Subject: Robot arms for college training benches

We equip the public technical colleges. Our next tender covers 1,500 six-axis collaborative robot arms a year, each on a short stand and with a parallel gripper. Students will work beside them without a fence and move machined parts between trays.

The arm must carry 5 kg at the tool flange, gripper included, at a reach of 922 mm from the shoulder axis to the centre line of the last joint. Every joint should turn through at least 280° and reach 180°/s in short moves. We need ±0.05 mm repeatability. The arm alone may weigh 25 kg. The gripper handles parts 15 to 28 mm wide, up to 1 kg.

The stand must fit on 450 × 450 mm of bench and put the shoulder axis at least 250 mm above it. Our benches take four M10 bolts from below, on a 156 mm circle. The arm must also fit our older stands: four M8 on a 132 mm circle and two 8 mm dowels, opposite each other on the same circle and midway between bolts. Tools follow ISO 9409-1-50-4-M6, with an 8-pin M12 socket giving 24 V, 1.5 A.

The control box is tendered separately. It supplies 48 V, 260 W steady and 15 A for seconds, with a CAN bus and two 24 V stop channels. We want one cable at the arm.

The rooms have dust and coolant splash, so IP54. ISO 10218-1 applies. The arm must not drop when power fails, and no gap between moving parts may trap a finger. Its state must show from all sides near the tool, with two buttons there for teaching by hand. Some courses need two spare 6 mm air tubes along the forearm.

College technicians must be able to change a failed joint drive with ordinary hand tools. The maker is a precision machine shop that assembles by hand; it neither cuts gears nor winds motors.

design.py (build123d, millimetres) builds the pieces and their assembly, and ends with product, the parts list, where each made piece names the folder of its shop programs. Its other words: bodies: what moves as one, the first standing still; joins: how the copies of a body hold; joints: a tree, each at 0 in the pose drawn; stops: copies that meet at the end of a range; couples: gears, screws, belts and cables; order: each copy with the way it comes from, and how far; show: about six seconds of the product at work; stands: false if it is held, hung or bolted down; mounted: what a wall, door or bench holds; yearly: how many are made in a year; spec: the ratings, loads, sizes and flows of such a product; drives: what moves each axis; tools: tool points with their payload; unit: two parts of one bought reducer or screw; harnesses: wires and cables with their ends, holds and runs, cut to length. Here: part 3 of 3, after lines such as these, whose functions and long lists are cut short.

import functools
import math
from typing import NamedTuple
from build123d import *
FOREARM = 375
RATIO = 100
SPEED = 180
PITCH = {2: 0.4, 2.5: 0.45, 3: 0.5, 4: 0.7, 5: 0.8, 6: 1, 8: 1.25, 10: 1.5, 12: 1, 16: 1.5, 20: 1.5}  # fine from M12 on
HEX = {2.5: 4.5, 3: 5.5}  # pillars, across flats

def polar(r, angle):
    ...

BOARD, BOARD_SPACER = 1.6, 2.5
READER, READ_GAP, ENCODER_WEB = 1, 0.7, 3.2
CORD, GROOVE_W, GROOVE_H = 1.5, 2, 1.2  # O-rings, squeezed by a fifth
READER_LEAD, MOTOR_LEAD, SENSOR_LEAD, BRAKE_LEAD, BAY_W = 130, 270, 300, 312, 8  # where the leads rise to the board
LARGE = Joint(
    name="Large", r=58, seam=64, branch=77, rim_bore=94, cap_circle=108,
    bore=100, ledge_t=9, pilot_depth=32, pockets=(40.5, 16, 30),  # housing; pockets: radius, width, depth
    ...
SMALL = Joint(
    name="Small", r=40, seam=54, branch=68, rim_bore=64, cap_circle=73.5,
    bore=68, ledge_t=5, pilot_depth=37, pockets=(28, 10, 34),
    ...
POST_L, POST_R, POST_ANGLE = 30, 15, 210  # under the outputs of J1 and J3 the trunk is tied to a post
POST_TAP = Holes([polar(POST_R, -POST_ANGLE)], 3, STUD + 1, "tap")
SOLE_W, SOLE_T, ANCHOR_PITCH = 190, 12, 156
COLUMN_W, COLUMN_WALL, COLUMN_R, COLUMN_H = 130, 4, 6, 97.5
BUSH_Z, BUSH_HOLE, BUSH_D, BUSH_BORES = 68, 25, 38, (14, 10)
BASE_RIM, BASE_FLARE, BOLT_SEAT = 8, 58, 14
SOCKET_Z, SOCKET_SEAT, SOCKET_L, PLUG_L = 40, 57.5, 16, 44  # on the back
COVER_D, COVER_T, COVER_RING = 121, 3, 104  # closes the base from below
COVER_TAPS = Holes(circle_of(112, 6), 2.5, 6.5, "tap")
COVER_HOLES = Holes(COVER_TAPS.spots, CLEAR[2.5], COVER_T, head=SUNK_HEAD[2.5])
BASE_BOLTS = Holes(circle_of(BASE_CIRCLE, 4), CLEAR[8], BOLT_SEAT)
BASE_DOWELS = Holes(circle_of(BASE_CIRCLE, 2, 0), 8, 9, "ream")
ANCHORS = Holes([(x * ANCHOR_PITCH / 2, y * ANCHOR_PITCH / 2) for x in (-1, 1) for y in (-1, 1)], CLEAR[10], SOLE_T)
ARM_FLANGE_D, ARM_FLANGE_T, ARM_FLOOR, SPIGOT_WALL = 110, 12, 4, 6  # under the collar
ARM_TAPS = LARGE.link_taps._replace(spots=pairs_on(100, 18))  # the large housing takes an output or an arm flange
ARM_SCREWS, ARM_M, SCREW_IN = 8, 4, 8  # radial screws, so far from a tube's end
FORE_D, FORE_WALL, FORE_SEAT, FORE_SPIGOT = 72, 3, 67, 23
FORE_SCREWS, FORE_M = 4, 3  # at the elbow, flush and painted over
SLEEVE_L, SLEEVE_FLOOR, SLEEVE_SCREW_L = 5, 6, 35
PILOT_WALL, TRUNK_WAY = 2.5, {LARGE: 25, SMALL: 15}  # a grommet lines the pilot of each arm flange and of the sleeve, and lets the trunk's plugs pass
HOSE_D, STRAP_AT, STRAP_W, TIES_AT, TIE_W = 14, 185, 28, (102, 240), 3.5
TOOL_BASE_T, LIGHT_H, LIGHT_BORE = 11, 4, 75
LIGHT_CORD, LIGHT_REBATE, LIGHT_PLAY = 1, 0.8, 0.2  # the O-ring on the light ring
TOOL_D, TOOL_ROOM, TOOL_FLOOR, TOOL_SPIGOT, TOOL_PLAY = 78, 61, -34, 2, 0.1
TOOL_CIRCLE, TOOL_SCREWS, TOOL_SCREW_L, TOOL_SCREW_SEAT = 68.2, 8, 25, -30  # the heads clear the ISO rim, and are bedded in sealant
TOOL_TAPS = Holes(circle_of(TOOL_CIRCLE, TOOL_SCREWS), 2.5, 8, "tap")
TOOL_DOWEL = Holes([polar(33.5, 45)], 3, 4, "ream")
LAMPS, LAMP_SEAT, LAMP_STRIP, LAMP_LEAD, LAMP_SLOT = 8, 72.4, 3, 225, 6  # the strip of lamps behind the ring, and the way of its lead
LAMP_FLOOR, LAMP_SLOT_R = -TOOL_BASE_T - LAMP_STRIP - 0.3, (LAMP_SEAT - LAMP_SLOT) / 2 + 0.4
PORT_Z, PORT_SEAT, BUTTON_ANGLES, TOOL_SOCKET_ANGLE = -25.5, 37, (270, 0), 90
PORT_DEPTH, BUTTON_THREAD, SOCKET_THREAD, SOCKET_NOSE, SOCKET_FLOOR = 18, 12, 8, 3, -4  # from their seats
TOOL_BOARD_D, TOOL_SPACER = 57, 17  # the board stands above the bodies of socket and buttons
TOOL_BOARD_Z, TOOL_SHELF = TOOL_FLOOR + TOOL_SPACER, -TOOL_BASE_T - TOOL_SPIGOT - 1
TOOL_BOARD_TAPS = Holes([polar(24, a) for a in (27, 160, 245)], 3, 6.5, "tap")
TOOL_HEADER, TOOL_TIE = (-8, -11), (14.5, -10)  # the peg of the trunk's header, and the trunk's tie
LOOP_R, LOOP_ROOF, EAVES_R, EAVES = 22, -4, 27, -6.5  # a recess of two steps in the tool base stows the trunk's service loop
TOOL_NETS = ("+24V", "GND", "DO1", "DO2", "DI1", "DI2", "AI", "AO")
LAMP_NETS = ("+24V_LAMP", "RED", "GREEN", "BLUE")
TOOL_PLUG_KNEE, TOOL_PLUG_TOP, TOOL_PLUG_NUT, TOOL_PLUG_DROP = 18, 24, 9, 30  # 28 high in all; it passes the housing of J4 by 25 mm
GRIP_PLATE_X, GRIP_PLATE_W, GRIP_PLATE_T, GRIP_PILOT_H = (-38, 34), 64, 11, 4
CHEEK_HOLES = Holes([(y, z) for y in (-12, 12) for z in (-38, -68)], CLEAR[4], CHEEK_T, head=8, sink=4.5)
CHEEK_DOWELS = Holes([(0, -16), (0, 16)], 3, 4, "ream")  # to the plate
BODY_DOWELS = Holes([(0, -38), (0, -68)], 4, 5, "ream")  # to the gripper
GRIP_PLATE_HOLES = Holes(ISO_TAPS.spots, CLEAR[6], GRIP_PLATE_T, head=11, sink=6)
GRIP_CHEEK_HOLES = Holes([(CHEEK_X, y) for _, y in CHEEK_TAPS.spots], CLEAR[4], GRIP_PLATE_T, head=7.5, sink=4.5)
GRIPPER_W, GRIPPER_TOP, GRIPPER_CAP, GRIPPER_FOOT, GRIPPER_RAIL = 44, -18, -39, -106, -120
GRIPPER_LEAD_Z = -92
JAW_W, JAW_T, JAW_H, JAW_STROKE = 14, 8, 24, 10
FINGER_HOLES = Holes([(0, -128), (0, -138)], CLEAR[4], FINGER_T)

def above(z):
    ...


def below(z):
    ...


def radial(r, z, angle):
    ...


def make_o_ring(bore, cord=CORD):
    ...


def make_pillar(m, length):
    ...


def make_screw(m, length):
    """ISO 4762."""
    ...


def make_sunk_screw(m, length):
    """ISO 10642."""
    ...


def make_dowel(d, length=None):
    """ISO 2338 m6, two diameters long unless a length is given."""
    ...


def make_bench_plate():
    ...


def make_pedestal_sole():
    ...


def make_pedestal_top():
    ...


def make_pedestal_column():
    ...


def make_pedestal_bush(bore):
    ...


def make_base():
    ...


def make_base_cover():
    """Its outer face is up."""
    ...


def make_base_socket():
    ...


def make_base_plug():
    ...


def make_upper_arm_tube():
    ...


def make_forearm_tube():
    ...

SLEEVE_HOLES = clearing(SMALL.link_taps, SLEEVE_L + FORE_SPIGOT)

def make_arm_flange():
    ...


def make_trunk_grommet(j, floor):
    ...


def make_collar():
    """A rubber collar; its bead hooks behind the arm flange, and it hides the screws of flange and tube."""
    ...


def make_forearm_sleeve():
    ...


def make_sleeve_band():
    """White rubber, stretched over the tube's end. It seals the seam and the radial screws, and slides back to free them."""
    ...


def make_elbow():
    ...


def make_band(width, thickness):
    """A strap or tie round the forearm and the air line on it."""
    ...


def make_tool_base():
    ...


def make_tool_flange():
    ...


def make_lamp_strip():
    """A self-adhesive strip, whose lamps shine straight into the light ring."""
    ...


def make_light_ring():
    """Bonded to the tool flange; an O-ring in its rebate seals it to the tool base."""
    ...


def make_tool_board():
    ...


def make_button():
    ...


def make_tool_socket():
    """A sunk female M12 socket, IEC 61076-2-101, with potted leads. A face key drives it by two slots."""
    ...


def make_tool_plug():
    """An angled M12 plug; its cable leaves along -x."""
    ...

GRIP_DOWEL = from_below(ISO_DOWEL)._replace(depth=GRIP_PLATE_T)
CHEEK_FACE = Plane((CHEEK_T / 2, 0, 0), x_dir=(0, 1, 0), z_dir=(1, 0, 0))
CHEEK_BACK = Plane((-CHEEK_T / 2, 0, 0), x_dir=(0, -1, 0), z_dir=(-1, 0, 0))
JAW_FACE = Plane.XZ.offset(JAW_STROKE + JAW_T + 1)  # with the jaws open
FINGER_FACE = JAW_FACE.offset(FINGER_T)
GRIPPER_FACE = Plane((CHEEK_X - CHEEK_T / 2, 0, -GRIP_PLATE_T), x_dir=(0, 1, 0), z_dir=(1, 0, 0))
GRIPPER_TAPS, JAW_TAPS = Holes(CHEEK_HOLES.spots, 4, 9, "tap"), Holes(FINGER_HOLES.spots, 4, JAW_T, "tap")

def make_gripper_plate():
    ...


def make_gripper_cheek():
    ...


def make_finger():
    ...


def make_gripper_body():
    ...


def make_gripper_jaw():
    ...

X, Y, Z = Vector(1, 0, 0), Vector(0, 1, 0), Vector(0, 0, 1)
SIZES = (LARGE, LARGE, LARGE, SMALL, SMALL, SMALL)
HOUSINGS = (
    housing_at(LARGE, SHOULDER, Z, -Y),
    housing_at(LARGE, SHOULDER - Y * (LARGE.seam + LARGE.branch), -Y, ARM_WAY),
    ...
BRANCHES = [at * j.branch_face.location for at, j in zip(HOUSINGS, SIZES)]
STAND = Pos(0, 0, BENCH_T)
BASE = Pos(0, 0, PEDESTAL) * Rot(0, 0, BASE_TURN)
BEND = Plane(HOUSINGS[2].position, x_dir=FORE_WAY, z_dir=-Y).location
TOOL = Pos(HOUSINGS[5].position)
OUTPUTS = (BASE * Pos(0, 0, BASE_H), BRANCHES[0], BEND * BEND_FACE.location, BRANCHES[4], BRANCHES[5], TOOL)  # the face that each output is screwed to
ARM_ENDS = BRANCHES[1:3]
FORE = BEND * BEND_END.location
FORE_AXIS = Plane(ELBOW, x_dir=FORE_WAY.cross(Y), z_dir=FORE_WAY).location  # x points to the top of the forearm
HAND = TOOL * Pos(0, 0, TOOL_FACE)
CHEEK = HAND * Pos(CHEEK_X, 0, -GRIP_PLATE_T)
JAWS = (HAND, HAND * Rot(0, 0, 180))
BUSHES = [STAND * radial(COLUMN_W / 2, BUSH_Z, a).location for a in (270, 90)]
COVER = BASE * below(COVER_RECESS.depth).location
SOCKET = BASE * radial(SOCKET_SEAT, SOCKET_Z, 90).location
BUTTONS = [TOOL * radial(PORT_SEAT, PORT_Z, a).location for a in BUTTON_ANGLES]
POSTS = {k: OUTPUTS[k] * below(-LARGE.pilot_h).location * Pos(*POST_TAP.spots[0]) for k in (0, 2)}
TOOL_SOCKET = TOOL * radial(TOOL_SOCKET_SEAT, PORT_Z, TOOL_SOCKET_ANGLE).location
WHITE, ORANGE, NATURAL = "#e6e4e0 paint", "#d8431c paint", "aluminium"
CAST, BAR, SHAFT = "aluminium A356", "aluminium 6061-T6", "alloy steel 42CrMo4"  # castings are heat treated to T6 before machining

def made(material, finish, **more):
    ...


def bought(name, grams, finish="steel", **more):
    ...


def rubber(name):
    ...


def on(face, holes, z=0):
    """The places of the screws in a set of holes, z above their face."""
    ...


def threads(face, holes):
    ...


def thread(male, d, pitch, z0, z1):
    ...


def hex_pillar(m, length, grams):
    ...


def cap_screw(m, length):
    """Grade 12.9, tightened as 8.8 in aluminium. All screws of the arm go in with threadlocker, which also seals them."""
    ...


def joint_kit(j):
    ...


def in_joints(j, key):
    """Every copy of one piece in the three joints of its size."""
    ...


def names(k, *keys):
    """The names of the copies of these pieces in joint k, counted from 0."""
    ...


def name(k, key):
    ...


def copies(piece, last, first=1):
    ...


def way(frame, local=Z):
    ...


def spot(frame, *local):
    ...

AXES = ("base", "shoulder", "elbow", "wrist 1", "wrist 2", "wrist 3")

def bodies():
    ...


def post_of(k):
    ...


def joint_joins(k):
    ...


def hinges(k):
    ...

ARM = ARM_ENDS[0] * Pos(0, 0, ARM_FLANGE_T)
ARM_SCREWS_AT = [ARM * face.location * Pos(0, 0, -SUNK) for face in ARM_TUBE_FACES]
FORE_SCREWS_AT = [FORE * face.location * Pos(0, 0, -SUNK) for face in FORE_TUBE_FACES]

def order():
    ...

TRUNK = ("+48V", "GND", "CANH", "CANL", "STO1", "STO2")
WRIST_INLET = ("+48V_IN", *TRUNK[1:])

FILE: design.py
PHASES, BRAKE_NETS, SENSOR_NETS = ("U", "V", "W"), ("BRAKE_FEED", "BRAKE"), ("T_MOTOR", "GND")
ENCODER_NETS = ("+3V3", "GND", "CLK", "DATA", "CS1", "CS2")
COLOURS = ("red", "black", "yellow", "green", "white", "blue", "grey", "brown")
LEAD_LENGTHS = {LARGE: (38, 31, 41, 27), SMALL: (45, 40, 47, 33)}  # motor, brake, thermistor, encoders
TRUNK_SECTIONS = (  # free lengths from plug to plug, gauge of the supply, amps
    ((24, 160, 68), 18, 5.5), ((24, 205, 13), 18, 5.5), ((13, 445, 13), 18, 5), ((24, 160, 425, 9), 18, 3.8),
    ((14, 160, 9.5), 20, 2.8), ((14, 160, 9.5), 20, 1.8), ((14, 165, 11), 20, 0.8))


def plug(board, ref, **more):
    return {"board": board, "ref": ref, **more}


def wire_end(copy, by, frame, **more):
    """Wires that leave a piece along the z of a frame, side by side along its y."""
    return {"on": copy, "by": by, "at": spot(frame, 0, 0, 0), "out": way(frame), "row": way(frame, Y), **more}


def grip(copy, frame, *local):
    return {"by": copy, "at": spot(frame, *local), "along": way(frame)}


def wires(nets, sizes, amps, power=2):
    """Pin for pin from end a to end b. sizes and amps: for the power wires, which come first, and for the rest."""
    return [[net, f"a.{n + 1}", f"b.{n + 1}", f"{sizes[n >= power]} {COLOURS[n]}", amps[n >= power]] for n, net in enumerate(nets)]


def harness(title, after, a, b, via, **more):
    return {"name": title, "after": after, "ends": {"a": a, "b": b}, "runs": [["a", *via, "b"]], **more}


def joint_leads(k):
    """Motor, brake, thermistor and encoder leads rise through the bays of the drive board."""
    j, frame, board, after = SIZES[k], HOUSINGS[k], name(k, "drive board"), name(k, "board screw")
    size, amps = ("AWG16 PTFE", 10.5) if j is LARGE else ("AWG24 PTFE", 2)
    motor, brake, sensor, encoder = LEAD_LENGTHS[j]

    def bay(angle):
        return spot(frame, *polar(j.board_d / 2 - 2, angle), j.board + BOARD)

    def winding(angle):
        return wire_end(name(k, "stator"), "lead", frame * Rot(0, 0, angle) * Pos(j.lead_r, 0, j.stack_top + j.winding))

    coil = wire_end(name(k, "brake"), "lead", frame * radial(j.brake_d / 2, j.brake_top - 4, BRAKE_LEAD).location)
    heads = wire_end(name(k, "encoder reader"), "lead", frame * radial(j.reader_r - 0.5, j.reader + READER + 1, READER_LEAD).location)
    return [harness(f"J{k + 1} motor", after, winding(MOTOR_LEAD), plug(board, "J3", fitted_in_place=True), [motor, bay(MOTOR_LEAD)],
                    wires=wires(PHASES, [size] * 2, [amps] * 2)),
            harness(f"J{k + 1} brake", after, coil, plug(board, "J4"), [brake, bay(BRAKE_LEAD + 2)], wires=wires(BRAKE_NETS, ["AWG28 PTFE"], [0.15])),
            harness(f"J{k + 1} thermistor", after, winding(SENSOR_LEAD), plug(board, "J6", fitted_in_place=True), [sensor, bay(BRAKE_LEAD - 2)],
                    wires=wires(SENSOR_NETS, ["AWG30 PTFE"], [0.01])),
            harness(f"J{k + 1} encoders", after, heads, plug(board, "J5"), [encoder, bay(READER_LEAD)], wires=wires(ENCODER_NETS, ["AWG30 PTFE"] * 2, (0.08, 0.01)))]


def trunk():
    """Seven sections lead from the base socket over the six drives to the tool board.

    Each is held on both sides of its joint: by the grommet in the drive board, and by a tie on a post or on the next board. No plug takes any twist.
    All six wires are fine-stranded singles without a jacket, the two of CAN loosely twisted together. They twist by 175 degrees each way, over 160 mm or
    more. Even on the 95 mm that lie on a wrist's axis that is 1,850 degrees a metre, where the thickest of them bears 2,500.
    The sections in upper arm and forearm are laid before the tubes go on. All are clamped with the joint on its zero mark.
    """
    def drive(k, ref, **more):
        return plug(name(k, "drive board"), ref, keyed="by the lead's length", amps=8.5, after=name(k, "board screw"), **more)

    def past_motor(k):
        j = SIZES[k]
        return [spot(HOUSINGS[k], (j.case_d + j.bore) / 4, y, z) for y, z in ((0, j.case_top), (j.tie[1] / 2, j.pillar_top))]

    def board_tie(k, d):
        j = SIZES[k]
        return {"tie": name(k, "drive board"), "at": spot(HOUSINGS[k], *j.tie, j.board + BOARD + d / 2 + 0.3), "along": way(HOUSINGS[k], X), "after": name(k, "board screw")}

    def post_tie(k):
        beside = polar(POST_R - (HEX[POST_TAP.d] + LARGE.trunk_d) / 2 - 0.3, POST_ANGLE)
        return {"tie": post_of(k), "at": spot(OUTPUTS[k], *beside, -POST_L), "along": way(OUTPUTS[k])}

    def through(k, far_end, tie, *lead_by):
        """From the drive of joint k down its axis. The plugs pass the large tubes; in the wrist the contacts are pushed into one housing after threading."""
        j, (tail, twist, *_) = SIZES[k], TRUNK_SECTIONS[k + (k > 1)][0]
        clamp = {**grip(name(k, "board grommet"), HOUSINGS[k], 0, 0, j.board + BOARD / 2), "after": name(k, "board grommet")}
        return {"after": name(k, "link screw"), "ends": {"a": drive(k, "J1", fitted_in_place=j is SMALL), "b": far_end}, "holds": {"clamp": clamp, "tie": tie},
                "runs": [["a", tail, "clamp", twist, spot(HOUSINGS[k], 0, 0, 0), *lead_by, "tie"]]}

    def upper_arm():
        tail, span, _ = TRUNK_SECTIONS[2][0]
        lead_by = [*past_motor(1)[::-1], *[spot(end, 6, 0, 0) for end in ARM_ENDS], *past_motor(2)]
        return {"after": "Arm flange screw-8", "ends": {"a": drive(1, "J2"), "b": drive(2, "J2")},
                "holds": {"shoulder": board_tie(1, LARGE.trunk_d), "elbow": board_tie(2, LARGE.trunk_d)},
                "runs": [["a", tail, "shoulder"], {"via": ["shoulder", span, *lead_by, "elbow"], "cover": "braid"}]}

    def forearm():
        """It is tied to the core of J3 on the bench, and goes with it into the open elbow."""
        section = {**through(2, drive(3, "J2"), post_tie(2)), "after": post_of(2)}
        section["holds"]["wrist"] = board_tie(3, LARGE.trunk_d)
        section["runs"].append({"via": ["tie", TRUNK_SECTIONS[3][0][2], spot(FORE, 0, 0, 0), spot(BRANCHES[3], 0, 0, 0), *past_motor(3), "wrist"], "cover": "braid"})
        return section

    # A loop above the tool board lets the tool flange be plugged, tied and unplugged while it is held 45 mm off.
    loop = [spot(TOOL, *polar(r, angle), EAVES - 3) for r, angle in ((10, 150), (18, 110), (20, 60), (21, 10))]
    tool_tie = {"tie": "Tool board-1", "at": spot(TOOL, *TOOL_TIE, TOOL_BOARD_Z + BOARD + SMALL.trunk_d / 2 + 0.3), "along": way(TOOL, X)}
    sections = (
        through(0, wire_end("Base socket-1", "lead", SOCKET * below(-10).location, pitch=2.5), post_tie(0)),
        through(1, drive(0, "J2"), board_tie(0, LARGE.trunk_d), *past_motor(0)),
        upper_arm(), forearm(),
        *[through(k, drive(k + 1, "J2"), board_tie(k + 1, SMALL.trunk_d), *past_motor(k + 1)) for k in (3, 4)],
        through(5, plug("Tool board-1", "J1", amps=8.5), tool_tie, *loop))
    harnesses = []
    for n, (section, (lengths, gauge, amps)) in enumerate(zip(sections, TRUNK_SECTIONS), 1):
        nets = (f"{TRUNK[0]}>{WRIST_INLET[0]}", *TRUNK[1:]) if n in (4, 5, 6) else TRUNK
        singles = wires(nets, (f"AWG{gauge} PTFE flex", "AWG26 PTFE flex"), (amps, 0.02))
        singles[2:4] = wires(nets, ["AWG28 PTFE flex twisted pair"] * 2, [0.05] * 2)[2:4]
        section["runs"].append([list(section["holds"])[-1], lengths[-1], "b"])
        harnesses.append({"name": f"Trunk {n}", **section, "wires": singles})
    return harnesses


def tool_leads():
    """Buttons, socket and lamps to the tool board, and the gripper's cable. The first three are plugged under the board while it is held above the flange."""
    def rear(copy, place):
        return wire_end(copy, "lead", place * below(-PORT_DEPTH).location)

    def stowed(*points):
        return [spot(TOOL, x, y, PORT_Z - 3) for x, y in points]

    loops = (stowed((-3, -11), (-13, -14), (-21, -15)), stowed((12, -1), (13, -9), (21, -15)))
    cores = [[net, str(n + 1), str(n + 1), COLOURS[n], 0.5 if n < 2 else 0.02] for n, net in enumerate(TOOL_NETS)]
    angled = {"on": "Tool socket-1", "drawn": "Tool plug-1", "by": "M12 8", "at": spot(TOOL_SOCKET, -TOOL_PLUG_DROP, 0, TOOL_PLUG_KNEE), "out": way(TOOL_SOCKET, -X)}
    lamps = wire_end("Lamp strip-1", "lead", TOOL * radial(LAMP_SEAT / 2, LAMP_FLOOR + 1, LAMP_LEAD).location * below(0).location, pitch=0.7)
    return [
        *[harness(f"Button {n}", "Tool socket-1", rear(f"Button-{n}", place), plug("Tool board-1", f"J{n + 2}", keyed="by the lead's label"), [62, *loops[n - 1]],
                  wires=wires((f"KEY{n}", "GND"), ["AWG28 silicone"], [0.01])) for n, place in enumerate(BUTTONS, 1)],
        harness("Tool socket", "Tool socket-1", rear("Tool socket-1", TOOL_SOCKET), plug("Tool board-1", "J2", fitted_in_place=True), [60, *stowed((-5, 8), (-17, 3), (-10, -4))],
                wires=wires(TOOL_NETS, ("AWG24 silicone", "AWG26 silicone"), (1.5, 0.5))),
        harness("Lamps", "Lamp strip-1", lamps, plug("Tool board-1", "J5"), [26], wires=wires(LAMP_NETS, ["AWG30 PTFE"] * 2, (0.06, 0.02), 1)),
        harness("Gripper cable", "Tool plug-1", angled, wire_end("Gripper body-1", "lead", HAND * radial(GRIPPER_W / 2, GRIPPER_LEAD_Z, 90).location), [104],
                cables=[{"kind": "8x0.14 robot cable", "d": 4.9, "from": "a", "to": "b", "cores": cores}])]


def supply_cables():
    """One round cable leaves the base plug's gland. In the pedestal a moulded fork parts it into power and bus, which go on to the control box."""
    def tail(x, y, out):
        return {"by": "open", "at": [x, y, 5], "out": out, "fitted_in_place": True}

    def cores(pins, size, amps):
        return [[(*TRUNK, "PE")[n], str(n + 1), str(n + 1), f"{(*COLOURS[:6], 'green-yellow')[n]} {size} mm2", amps * (n < 6)] for n in pins]

    power, bus = cores((0, 1, 6), 1.5, 5.5), cores(range(2, 6), 0.25, 0.05)
    return {"name": "Supply cables", "after": "Base plug-1",
            "ends": {"plug": {"on": "Base socket-1", "drawn": "Base plug-1", "by": "M23 7", "at": spot(SOCKET, 0, 0, SOCKET_L + PLUG_L), "out": way(SOCKET),
                              "fitted_in_place": True},
                     "fork": {"by": "splice", "at": spot(BUSHES[0], 0, 0, -COLUMN_W / 2), "along": way(BUSHES[0])},
                     "power": tail(-10, -180, [0.1, 0.6, 0.8]), "bus": tail(110, -175, [-0.7, 0.4, 0.6])},
            "holds": {"front": grip("Pedestal bush-1", BUSHES[0], 0, 0, -COLUMN_WALL / 2), "rear": grip("Rear bush-1", BUSHES[1], 0, 0, -COLUMN_WALL / 2),
                      "parting": {"at": spot(BUSHES[0], -1.5, 0, 19), "along": way(BUSHES[0], (-0.25, 0, 0.97))},
                      "boot": {"at": [84, -160, 27], "along": [0.7, -0.4, -0.6]}},
            "runs": [["plug", 410, [-25, 260, 115], "rear", 63, "fork"], ["fork", 63, "front", 21, "parting"], ["parting", 129, "power"],
                     ["parting", 132, "boot"], {"via": ["boot", 37, "bus"], "cover": "shrink"}],
            "cables": [{"kind": "7x0.25 black hybrid cable with screened twisted pairs", "d": 10.5, "from": "plug", "to": "fork", "cores": [*power, *bus]},
                       {"kind": "3x1.5 black cable", "d": 8.5, "from": "fork", "to": "power", "cores": power},
                       {"kind": "4x0.25 red screened twisted-pair cable", "d": 6.5, "from": "fork", "to": "bus", "cores": bus}]}


def air_line():
    """Two spare air tubes for a pneumatic tool, wrapped together and strapped along the forearm."""
    top = (FORE_D + HOSE_D) / 2 + 0.5
    # They end unconnected behind the elbow and the wrist
    bands = {"tie 1": ("Cable tie-1", TIES_AT[0]), "strap": ("Strap-1", STRAP_AT), "tie 2": ("Cable tie-2", TIES_AT[1])}
    return {"name": "Air line", "after": "Strap-1",
            "ends": {"elbow": {"by": "open", "body": "forearm", "at": spot(FORE_AXIS, 62, 20, -15), "out": way(FORE_AXIS, (-0.08, -0.3, 0.95))},
                     "wrist": {"by": "open", "body": "forearm", "at": spot(FORE_AXIS, 49, 0, FOREARM), "out": way(FORE_AXIS, -Z)}},
            "holds": {hold: grip(copy, FORE_AXIS, top, 0, along) for hold, (copy, along) in bands.items()},
            "runs": [{"via": ["elbow", 121, "tie 1", 83, "strap", 55, "tie 2", 135, "wrist"], "cover": "spiral"}],
            "cables": [{"kind": "blue PU hose", "d": 6, "from": "elbow", "to": "wrist"} for _ in range(2)]}


def harnesses():
    return [*[lead for k in range(6) for lead in joint_leads(k)], *trunk(), *tool_leads(), supply_cables(), air_line()]


if __name__ == "__main__":
    flange, collar, button, jaw, finger = make_arm_flange(), make_collar(), make_button(), make_gripper_jaw(), make_finger()
    tie, spacer, post = make_band(TIE_W, 1), make_pillar(TOOL_BOARD_TAPS.d, TOOL_SPACER), make_pillar(POST_TAP.d, POST_L)
    assembly = Compound(children=[
        Location() * make_bench_plate(),  # Bench plate-1
        STAND * make_pedestal_sole(),  # Pedestal sole-1
        STAND * Pos(0, 0, SOLE_T) * make_pedestal_column(),  # Pedestal column-1
        STAND * Pos(0, 0, SOLE_T + COLUMN_H) * make_pedestal_top(),  # Pedestal top-1
        *[STAND * place * make_screw(10, 25) for place in on(above(SOLE_T), ANCHORS)],  # Anchor bolt
        BUSHES[0] * Pos(0, 0, -COLUMN_WALL) * make_pedestal_bush(BUSH_BORES[0]),  # Pedestal bush-1
        BUSHES[1] * Pos(0, 0, -COLUMN_WALL) * make_pedestal_bush(BUSH_BORES[1]),  # Rear bush-1
        BASE * make_base(),  # Base-1
        *[BASE * place * make_dowel(8) for place in on(Plane.XY, BASE_DOWELS, -8)],  # Base dowel
        *[BASE * Pos(x, y, BOLT_SEAT) * make_screw(8, 25) for x, y in BASE_BOLTS.spots],  # Base bolt
        COVER * make_base_cover(),  # Base cover-1
        COVER * Pos(0, 0, -GROOVE_H / 2) * make_o_ring(COVER_RING),  # Cover O-ring-1

        *[COVER * place * make_sunk_screw(COVER_TAPS.d, 8) for place in on(above(COVER_T), COVER_HOLES)],  # Cover screw
        SOCKET * make_base_socket(),  # Base socket-1
        SOCKET * make_base_plug(),  # Base plug-1
        *in_joints(LARGE, "dowel"),  # Large dowel
        *in_joints(LARGE, "face O-ring"),  # Large face O-ring
        *in_joints(LARGE, "output flange"),  # Large output flange
        *in_joints(LARGE, "cable tube"),  # Large cable tube
        *in_joints(LARGE, "tube grommet"),  # Large tube grommet
        *in_joints(LARGE, "output inner ring"),  # Large output inner ring
        *in_joints(LARGE, "link screw"),  # Large link screw
        *in_joints(LARGE, "friction shim"),  # Large friction shim
        *in_joints(LARGE, "hub O-ring"),  # Large hub O-ring
        *in_joints(LARGE, "flexspline"),  # Large flexspline
        *in_joints(LARGE, "flange screw"),  # Large flange screw
        *in_joints(LARGE, "housing"),  # Large housing
        *in_joints(LARGE, "lip seal"),  # Large lip seal
        *in_joints(LARGE, "output outer ring"),  # Large output outer ring
        *in_joints(LARGE, "circular spline"),  # Large circular spline
        *in_joints(LARGE, "gear O-ring"),  # Large gear O-ring
        *in_joints(LARGE, "core dowel"),  # Large core dowel
        *in_joints(LARGE, "core screw"),  # Large core screw
        *in_joints(LARGE, "bearing plate"),  # Large bearing plate
        *in_joints(LARGE, "motor case"),  # Large motor case
        *in_joints(LARGE, "gear screw"),  # Large gear screw
        *in_joints(LARGE, "stator"),  # Large stator
        *in_joints(LARGE, "front outer ring"),  # Large front outer ring
        *in_joints(LARGE, "retaining ring"),  # Large retaining ring
        *in_joints(LARGE, "rear outer ring"),  # Large rear outer ring
        *in_joints(LARGE, "wave washer"),  # Large wave washer
        *in_joints(LARGE, "brake"),  # Large brake
        *in_joints(LARGE, "brake screw"),  # Large brake screw
        *in_joints(LARGE, "pillar"),  # Large pillar
        *in_joints(LARGE, "encoder plate"),  # Large encoder plate
        *in_joints(LARGE, "plate screw"),  # Large plate screw
        *in_joints(LARGE, "tail outer ring"),  # Large tail outer ring
        *in_joints(LARGE, "tail inner ring"),  # Large tail inner ring
        *in_joints(LARGE, "encoder reader"),  # Large encoder reader
        *in_joints(LARGE, "reader screw"),  # Large reader screw
        *in_joints(LARGE, "heat pad"),  # Large heat pad
        *in_joints(LARGE, "board spacer"),  # Large board spacer
        *in_joints(LARGE, "drive board"),  # Large drive board
        *in_joints(LARGE, "board grommet"),  # Large board grommet
        *in_joints(LARGE, "board screw"),  # Large board screw
        *in_joints(LARGE, "gasket"),  # Large gasket
        *in_joints(LARGE, "lid"),  # Large lid
        *in_joints(LARGE, "rim"),  # Large rim
        *in_joints(LARGE, "cap screw"),  # Large cap screw
        *in_joints(LARGE, "motor shaft"),  # Large motor shaft
        *in_joints(LARGE, "rotor"),  # Large rotor
        *in_joints(LARGE, "front inner ring"),  # Large front inner ring
        *in_joints(LARGE, "rear inner ring"),  # Large rear inner ring
        *in_joints(LARGE, "wave generator"),  # Large wave generator
        *in_joints(LARGE, "cam screw"),  # Large cam screw
        *in_joints(LARGE, "tube seal"),  # Large tube seal
        *in_joints(LARGE, "brake disc"),  # Large brake disc
        *in_joints(LARGE, "motor encoder ring"),  # Large motor encoder ring
        *in_joints(LARGE, "output encoder ring"),  # Large output encoder ring
        *in_joints(SMALL, "dowel"),  # Small dowel
        *in_joints(SMALL, "face O-ring"),  # Small face O-ring
        *in_joints(SMALL, "output flange"),  # Small output flange
        *in_joints(SMALL, "cable tube"),  # Small cable tube
        *in_joints(SMALL, "tube grommet"),  # Small tube grommet
        *in_joints(SMALL, "output inner ring"),  # Small output inner ring
        *in_joints(SMALL, "link screw"),  # Small link screw
        *in_joints(SMALL, "friction shim"),  # Small friction shim
        *in_joints(SMALL, "hub O-ring"),  # Small hub O-ring
        *in_joints(SMALL, "flexspline"),  # Small flexspline
        *in_joints(SMALL, "flange screw"),  # Small flange screw
        *in_joints(SMALL, "housing"),  # Small housing
        *in_joints(SMALL, "lip seal"),  # Small lip seal
        *in_joints(SMALL, "output outer ring"),  # Small output outer ring
        *in_joints(SMALL, "circular spline"),  # Small circular spline
        *in_joints(SMALL, "gear O-ring"),  # Small gear O-ring
        *in_joints(SMALL, "core dowel"),  # Small core dowel
        *in_joints(SMALL, "core screw"),  # Small core screw
        *in_joints(SMALL, "bearing plate"),  # Small bearing plate
        *in_joints(SMALL, "motor case"),  # Small motor case
        *in_joints(SMALL, "gear screw"),  # Small gear screw
        *in_joints(SMALL, "stator"),  # Small stator
        *in_joints(SMALL, "front outer ring"),  # Small front outer ring
        *in_joints(SMALL, "retaining ring"),  # Small retaining ring
        *in_joints(SMALL, "rear outer ring"),  # Small rear outer ring
        *in_joints(SMALL, "wave washer"),  # Small wave washer
        *in_joints(SMALL, "brake"),  # Small brake
        *in_joints(SMALL, "brake screw"),  # Small brake screw
        *in_joints(SMALL, "pillar"),  # Small pillar
        *in_joints(SMALL, "encoder plate"),  # Small encoder plate
        *in_joints(SMALL, "plate screw"),  # Small plate screw
        *in_joints(SMALL, "tail outer ring"),  # Small tail outer ring
        *in_joints(SMALL, "tail inner ring"),  # Small tail inner ring
        *in_joints(SMALL, "encoder reader"),  # Small encoder reader
        *in_joints(SMALL, "reader screw"),  # Small reader screw
        *in_joints(SMALL, "board spacer"),  # Small board spacer
        *in_joints(SMALL, "drive board"),  # Small drive board
        *in_joints(SMALL, "board grommet"),  # Small board grommet
        *in_joints(SMALL, "board screw"),  # Small board screw
        *in_joints(SMALL, "gasket"),  # Small gasket
        *in_joints(SMALL, "lid"),  # Small lid
        *in_joints(SMALL, "rim"),  # Small rim
        *in_joints(SMALL, "cap screw"),  # Small cap screw
        *in_joints(SMALL, "motor shaft"),  # Small motor shaft
        *in_joints(SMALL, "rotor"),  # Small rotor
        *in_joints(SMALL, "front inner ring"),  # Small front inner ring
        *in_joints(SMALL, "rear inner ring"),  # Small rear inner ring
        *in_joints(SMALL, "wave generator"),  # Small wave generator
        *in_joints(SMALL, "cam screw"),  # Small cam screw
        *in_joints(SMALL, "tube seal"),  # Small tube seal
        *in_joints(SMALL, "brake disc"),  # Small brake disc
        *in_joints(SMALL, "motor encoder ring"),  # Small motor encoder ring
        *in_joints(SMALL, "output encoder ring"),  # Small output encoder ring
        *[place * post for place in POSTS.values()],  # Tie post
        *[end * flange for end in ARM_ENDS],  # Arm flange
        *[end * Pos(0, 0, GROOVE_H / 2) * make_o_ring(LARGE.face_ring) for end in ARM_ENDS],  # Arm flange O-ring
        *[end * place * make_dowel(LARGE.dowel) for end in ARM_ENDS for place in on(Plane.XY, LARGE.dowel_hole, -LARGE.dowel)],  # Arm flange dowel
        *[end * place * make_screw(LARGE.link_m, LARGE.link_l) for end in ARM_ENDS for place in on(above(LARGE.flange_t), ARM_TAPS)],  # Arm flange screw
        *[end * make_trunk_grommet(LARGE, ARM_FLOOR) for end in ARM_ENDS],  # Arm flange grommet
        ARM * make_upper_arm_tube(),  # Upper arm tube-1
        *[place * make_sunk_screw(ARM_M, 10) for place in ARM_SCREWS_AT],  # Upper arm screw
        *[end * collar for end in ARM_ENDS],  # Collar
        BEND * make_elbow(),  # Elbow-1
        FORE * make_forearm_tube(),  # Forearm tube-1
        *[place * make_sunk_screw(FORE_M, 8) for place in FORE_SCREWS_AT],  # Forearm screw
        BRANCHES[3] * make_forearm_sleeve(),  # Forearm sleeve-1
        BRANCHES[3] * Pos(0, 0, GROOVE_H / 2) * make_o_ring(SMALL.face_ring),  # Sleeve O-ring-1
        *[BRANCHES[3] * place * make_dowel(SMALL.dowel) for place in on(Plane.XY, SMALL.dowel_hole, -SMALL.dowel)],  # Sleeve dowel
        *[BRANCHES[3] * place * make_screw(SMALL.link_m, SLEEVE_SCREW_L) for place in on(above(SLEEVE_HOLES.depth), SLEEVE_HOLES)],  # Sleeve screw
        BRANCHES[3] * make_trunk_grommet(SMALL, SLEEVE_FLOOR),  # Sleeve grommet-1
        BRANCHES[3] * make_sleeve_band(),  # Sleeve band-1
        FORE_AXIS * Pos(0, 0, STRAP_AT) * make_band(STRAP_W, 1.5),  # Strap-1
        *[FORE_AXIS * Pos(0, 0, along) * tie for along in TIES_AT],  # Cable tie
        TOOL * make_tool_base(),  # Tool base-1
        TOOL * Pos(0, 0, -TOOL_BASE_T) * make_light_ring(),  # Light ring-1
        TOOL * Pos(0, 0, -TOOL_BASE_T - LIGHT_REBATE / 2) * make_o_ring(LIGHT_BORE, LIGHT_CORD),  # Light O-ring-1
        TOOL * make_lamp_strip(),  # Lamp strip-1
        TOOL * make_tool_flange(),  # Tool flange-1
        *[TOOL * place * make_dowel(TOOL_DOWEL.d) for place in on(above(-TOOL_BASE_T), TOOL_DOWEL, -TOOL_DOWEL.d)],  # Tool dowel
        *[TOOL * place * make_screw(TOOL_TAPS.d, TOOL_SCREW_L) for place in on(below(TOOL_SCREW_SEAT), TOOL_TAPS)],  # Tool screw
        TOOL * Pos(0, 0, TOOL_BOARD_Z) * make_tool_board(),  # Tool board-1
        *[TOOL * place * spacer for place in on(above(TOOL_FLOOR), TOOL_BOARD_TAPS)],  # Tool board spacer
        *[TOOL * place * make_screw(3, 8) for place in on(above(TOOL_BOARD_Z + BOARD), TOOL_BOARD_TAPS)],  # Tool board screw
        *[place * button for place in BUTTONS],  # Button
        TOOL_SOCKET * make_tool_socket(),  # Tool socket-1
        TOOL_SOCKET * make_tool_plug(),  # Tool plug-1
        HAND * make_gripper_plate(),  # Gripper plate-1
        *[HAND * place * make_dowel(6) for place in on(Plane.XY, GRIP_DOWEL, -7)],  # Gripper dowel
        *[HAND * place * make_screw(6, 12) for place in on(below(-GRIP_PLATE_T), GRIP_PLATE_HOLES, -GRIP_PLATE_HOLES.sink)],  # Gripper plate screw
        CHEEK * make_gripper_cheek(),  # Gripper cheek-1
        *[CHEEK * place * make_dowel(CHEEK_DOWELS.d) for place in on(Plane.XY, CHEEK_DOWELS, -CHEEK_DOWELS.d)],  # Cheek dowel
        *[CHEEK * place * make_dowel(BODY_DOWELS.d) for place in on(CHEEK_BACK, BODY_DOWELS, -BODY_DOWELS.d)],  # Body dowel
        *[HAND * place * make_screw(4, 16) for place in on(Plane.XY, GRIP_CHEEK_HOLES, -GRIP_CHEEK_HOLES.sink)],  # Cheek screw
        HAND * make_gripper_body(),  # Gripper body-1
        *[CHEEK * place * make_screw(4, 12) for place in on(CHEEK_FACE, CHEEK_HOLES, -CHEEK_HOLES.sink)],  # Gripper screw
        *[side * jaw for side in JAWS],  # Gripper jaw
        *[side * finger for side in JAWS],  # Finger
        *[side * place * make_screw(4, 12) for side in JAWS for place in on(FINGER_FACE, FINGER_HOLES)],  # Finger screw
    ])

GRIPPER = "electric parallel gripper with one servo motor, rack and pinion, 24 V, 20 mm stroke, 80 N, IP54"
PIECES = {
    **{f"{j.name} {key}": item.entry for j in (LARGE, SMALL) for key, item in joint_kit(j).items()},
    "Bench plate": made(BAR, WHITE),
    "Pedestal sole": made("mild steel S235", WHITE),
    "Pedestal column": made("mild steel S235", WHITE),
    "Pedestal top": made("mild steel S235", WHITE),
    "Anchor bolt": cap_screw(10, 25),
    "Pedestal bush": rubber(f"split cable grommet {BUSH_HOLE}x{BUSH_BORES[0]}"),
    "Rear bush": rubber(f"split cable grommet {BUSH_HOLE}x{BUSH_BORES[1]}"),
    "Base": made(CAST, WHITE),
    "Base dowel": {"bought": "ISO2338 8x16"},
    "Base bolt": cap_screw(8, 25),
    "Base cover": made("aluminium 5052-H32", NATURAL),
    "Cover O-ring": rubber(f"ORING {COVER_RING}x{CORD}"),
    "Cover screw": {"bought": f"ISO10642 M{COVER_TAPS.d}x8"},
    "Base socket": bought("M23 panel socket with leads, 6 pins, earth pin on the shell, 20 A", 45, "chrome",
                          threads=[thread(True, 20, PITCH[20], 0, -10), thread(True, 23, 1, SOCKET_L, 4)]),
    "Base plug": bought("M23 cable plug, 6 pins and earth, 20 A", 80, "black plastic", threads=[thread(False, 23, 1, 9, SOCKET_L)]),
    "Tie post": hex_pillar(POST_TAP.d, POST_L, 2),
    "Arm flange": made(BAR, NATURAL),
    "Arm flange O-ring": rubber(f"ORING {LARGE.face_ring}x{CORD}"),
    "Arm flange dowel": {"bought": "ISO2338 4x8"},
    "Arm flange screw": cap_screw(LARGE.link_m, LARGE.link_l),
    "Arm flange grommet": rubber(f"open cable grommet {LARGE.pilot - 2 * PILOT_WALL:g}x{TRUNK_WAY[LARGE]}"),
    "Upper arm tube": made(BAR, WHITE),
    "Upper arm screw": {"bought": f"ISO10642 M{ARM_M}x10"},
    "Collar": made("rubber NBR", "#77767e rubber"),
    "Elbow": made(CAST, WHITE),
    "Forearm tube": made(BAR, WHITE),
    "Forearm screw": {"bought": f"ISO10642 M{FORE_M}x8", "finish": WHITE},
    "Forearm sleeve": made(BAR, NATURAL),
    "Sleeve O-ring": rubber(f"ORING {SMALL.face_ring}x{CORD}"),
    "Sleeve dowel": {"bought": "ISO2338 3x6"},
    "Sleeve screw": cap_screw(SMALL.link_m, SLEEVE_SCREW_L),
    "Sleeve grommet": rubber(f"open cable grommet {SMALL.pilot - 2 * PILOT_WALL:g}x{TRUNK_WAY[SMALL]}"),
    "Sleeve band": made("rubber NBR", "#e6e4e0 rubber"),
    "Strap": bought(f"hook-and-loop strap {STRAP_W} mm", 6, "black fabric", material="fabric"),
    "Cable tie": bought(f"cable tie {TIE_W}x300", 1, "white plastic", material="PA6"),
    "Tool base": made(BAR, NATURAL),
    "Light ring": made("PC", "#dfe8f2 plastic"),
    "Light O-ring": rubber(f"ORING {LIGHT_BORE}x{LIGHT_CORD}"),
    "Lamp strip": bought(f"self-adhesive RGB LED strip {LAMP_STRIP} mm, {LAMPS} lamps, 24 V 1.4 W, with leads", 1.5, "white plastic"),
    "Tool flange": made(BAR, NATURAL),
    "Tool dowel": {"bought": "ISO2338 3x6"},
    "Tool screw": cap_screw(TOOL_TAPS.d, TOOL_SCREW_L),
    "Tool board": made("FR4", "green plastic"),
    "Tool board spacer": hex_pillar(TOOL_BOARD_TAPS.d, TOOL_SPACER, 1.1),
    "Tool board screw": cap_screw(3, 8),
    "Button": bought("sealed push button M12, momentary, 24 V 50 mA, with leads", 7, "stainless steel", threads=[thread(True, 12, 1, 0, -BUTTON_THREAD)]),
    "Tool socket": bought("M12 female panel socket, 8 pins, 2 A, with leads", 20, "chrome",
                          threads=[thread(True, 16, PITCH[16], 0, -SOCKET_THREAD), thread(False, 12, 1, SOCKET_NOSE, SOCKET_FLOOR)]),
    "Tool plug": bought("M12 male angled cable plug, 8 pins", 20, "grey plastic", threads=[thread(True, 12, 1, SOCKET_NOSE, SOCKET_FLOOR)]),
    "Gripper plate": made(BAR, NATURAL),
    "Gripper dowel": {"bought": "ISO2338 6x12"},
    "Gripper plate screw": cap_screw(6, 12),
    "Gripper cheek": made(BAR, NATURAL),
    "Cheek dowel": {"bought": "ISO2338 3x6"},
    "Body dowel": {"bought": "ISO2338 4x8"},
    "Cheek screw": cap_screw(4, 16),
    "Gripper body": bought(GRIPPER, 420, "black paint", threads=threads(GRIPPER_FACE, GRIPPER_TAPS)),
    "Gripper screw": cap_screw(4, 12),
    "Gripper jaw": bought(GRIPPER, 30, threads=threads(JAW_FACE, JAW_TAPS)),
    "Finger": made(BAR, NATURAL),
    "Finger screw": cap_screw(4, 12)}

product = {
    "name": "Six-axis collaborative arm, 5 kg",
    "yearly": 1500,
    "pieces": {piece: entry if "bought" in entry else {"folder": piece.lower().replace(" ", "_"), **entry} for piece, entry in PIECES.items()},
    "bodies": bodies(),
    "joins": [
        *[join for k in range(6) for join in joint_joins(k)],
        ["Pedestal column-1", "Pedestal sole-1", "weld"], ["Pedestal column-1", "Pedestal top-1", "weld"], ["Light ring-1", "Tool flange-1", "glue"],
        *[[dowel, "Pedestal top-1", "press"] for dowel in copies("Base dowel", 2)], ["Gripper dowel-1", "Gripper plate-1", "press"],
        *[[dowel, name(k, "housing"), "press"] for k, dowel in enumerate((*copies("Arm flange dowel", 2), "Sleeve dowel-1"), 1)],
        *[["Upper arm tube-1", end, "glue"] for end in copies("Arm flange", 2)], ["Forearm tube-1", "Elbow-1", "glue"],
        ["Lamp strip-1", "Tool flange-1", "glue"], ["Tool dowel-1", "Tool base-1", "press"],
        *[[dowel, "Gripper cheek-1", "press"] for dowel in (*copies("Cheek dowel", 2), *copies("Body dowel", 2))],
        # the strap closes by hook and loop, the ties by their ratchets
        *[[band, "Forearm tube-1", "tie"] for band in ("Strap-1", *copies("Cable tie", 2))]],
    "joints": [
        *[hinge for k in range(6) for hinge in hinges(k)],
        {"name": "grip", "type": "slide", "on": "tool end", "moves": "front jaw", "at": spot(HAND, 0, 0, GRIPPER_RAIL), "axis": [0, 1, 0], "range": [0, JAW_STROKE]},
        {"name": "grip rear", "type": "slide", "on": "tool end", "moves": "rear jaw", "at": spot(HAND, 0, 0, GRIPPER_RAIL), "axis": [0, -1, 0], "range": [0, JAW_STROKE]}],
    "stops": [{"joint": joint, "at": end, "between": [f"Gripper jaw-{n}", "Gripper body-1"]} for n, joint in enumerate(("grip", "grip rear"), 1) for end in (0, JAW_STROKE)],
    "couples": [{"follows": f"{axis} rotor", "drive": axis, "ratio": RATIO if k < 2 else -RATIO, "between": names(k, "wave generator", "flexspline"), "unit": True}
                for k, axis in enumerate(AXES)],
    "drives": [
        *[{"joint": axis, "by": names(k, "stator", "rotor"), "rated": SIZES[k].rated, "peak": SIZES[k].peak, "speed": SPEED, "brake": True} for k, axis in enumerate(AXES)],
        # the gripper's one motor moves both jaws through a pinion and two racks
        *[{"joint": joint, "by": ["Gripper body-1", f"Gripper jaw-{n}"], "rated": 80, "peak": 80, "speed": 25} for n, joint in enumerate(("grip", "grip rear"), 1)]],
    "tools": [{"on": "Tool flange-1", "at": spot(HAND, 0, 0, 0), "payload_kg": 5}],
    "harnesses": harnesses(),
    "order": order(),
    "show": [
        {"move": {"shoulder": -20, "elbow": -8, "wrist 1": 28}, "seconds": 0.9},
        {"move": {"grip": JAW_STROKE / 2, "grip rear": JAW_STROKE / 2}, "seconds": 0.3},
        {"move": {"base": 35, "shoulder": -5, "elbow": 15, "wrist 1": -10, "wrist 2": 40, "wrist 3": 45}, "seconds": 1.3},
        {"move": {"base": 75, "shoulder": -30, "elbow": 8, "wrist 1": 22, "wrist 2": 0, "wrist 3": 165}, "seconds": 1.5},
        {"move": {"grip": 0, "grip rear": 0}, "seconds": 0.3},
        {"move": {"shoulder": -18, "elbow": 16, "wrist 1": 2}, "seconds": 0.7},
        {"move": {axis: 0 for axis in AXES}, "seconds": 1.5}],
    "stands": False,
    "mounted": ["Bench plate-1"],
    "spec": {"grams": 23600 + 5400 + 8200 + 900,  # the arm; bench plate, pedestal and gripper are estimates
             "volts": 48, "watts": 260, "ip": 54, "mates": [["Tool flange-1", "PCD 50"], ["Base-1", "PCD 132"]]}}
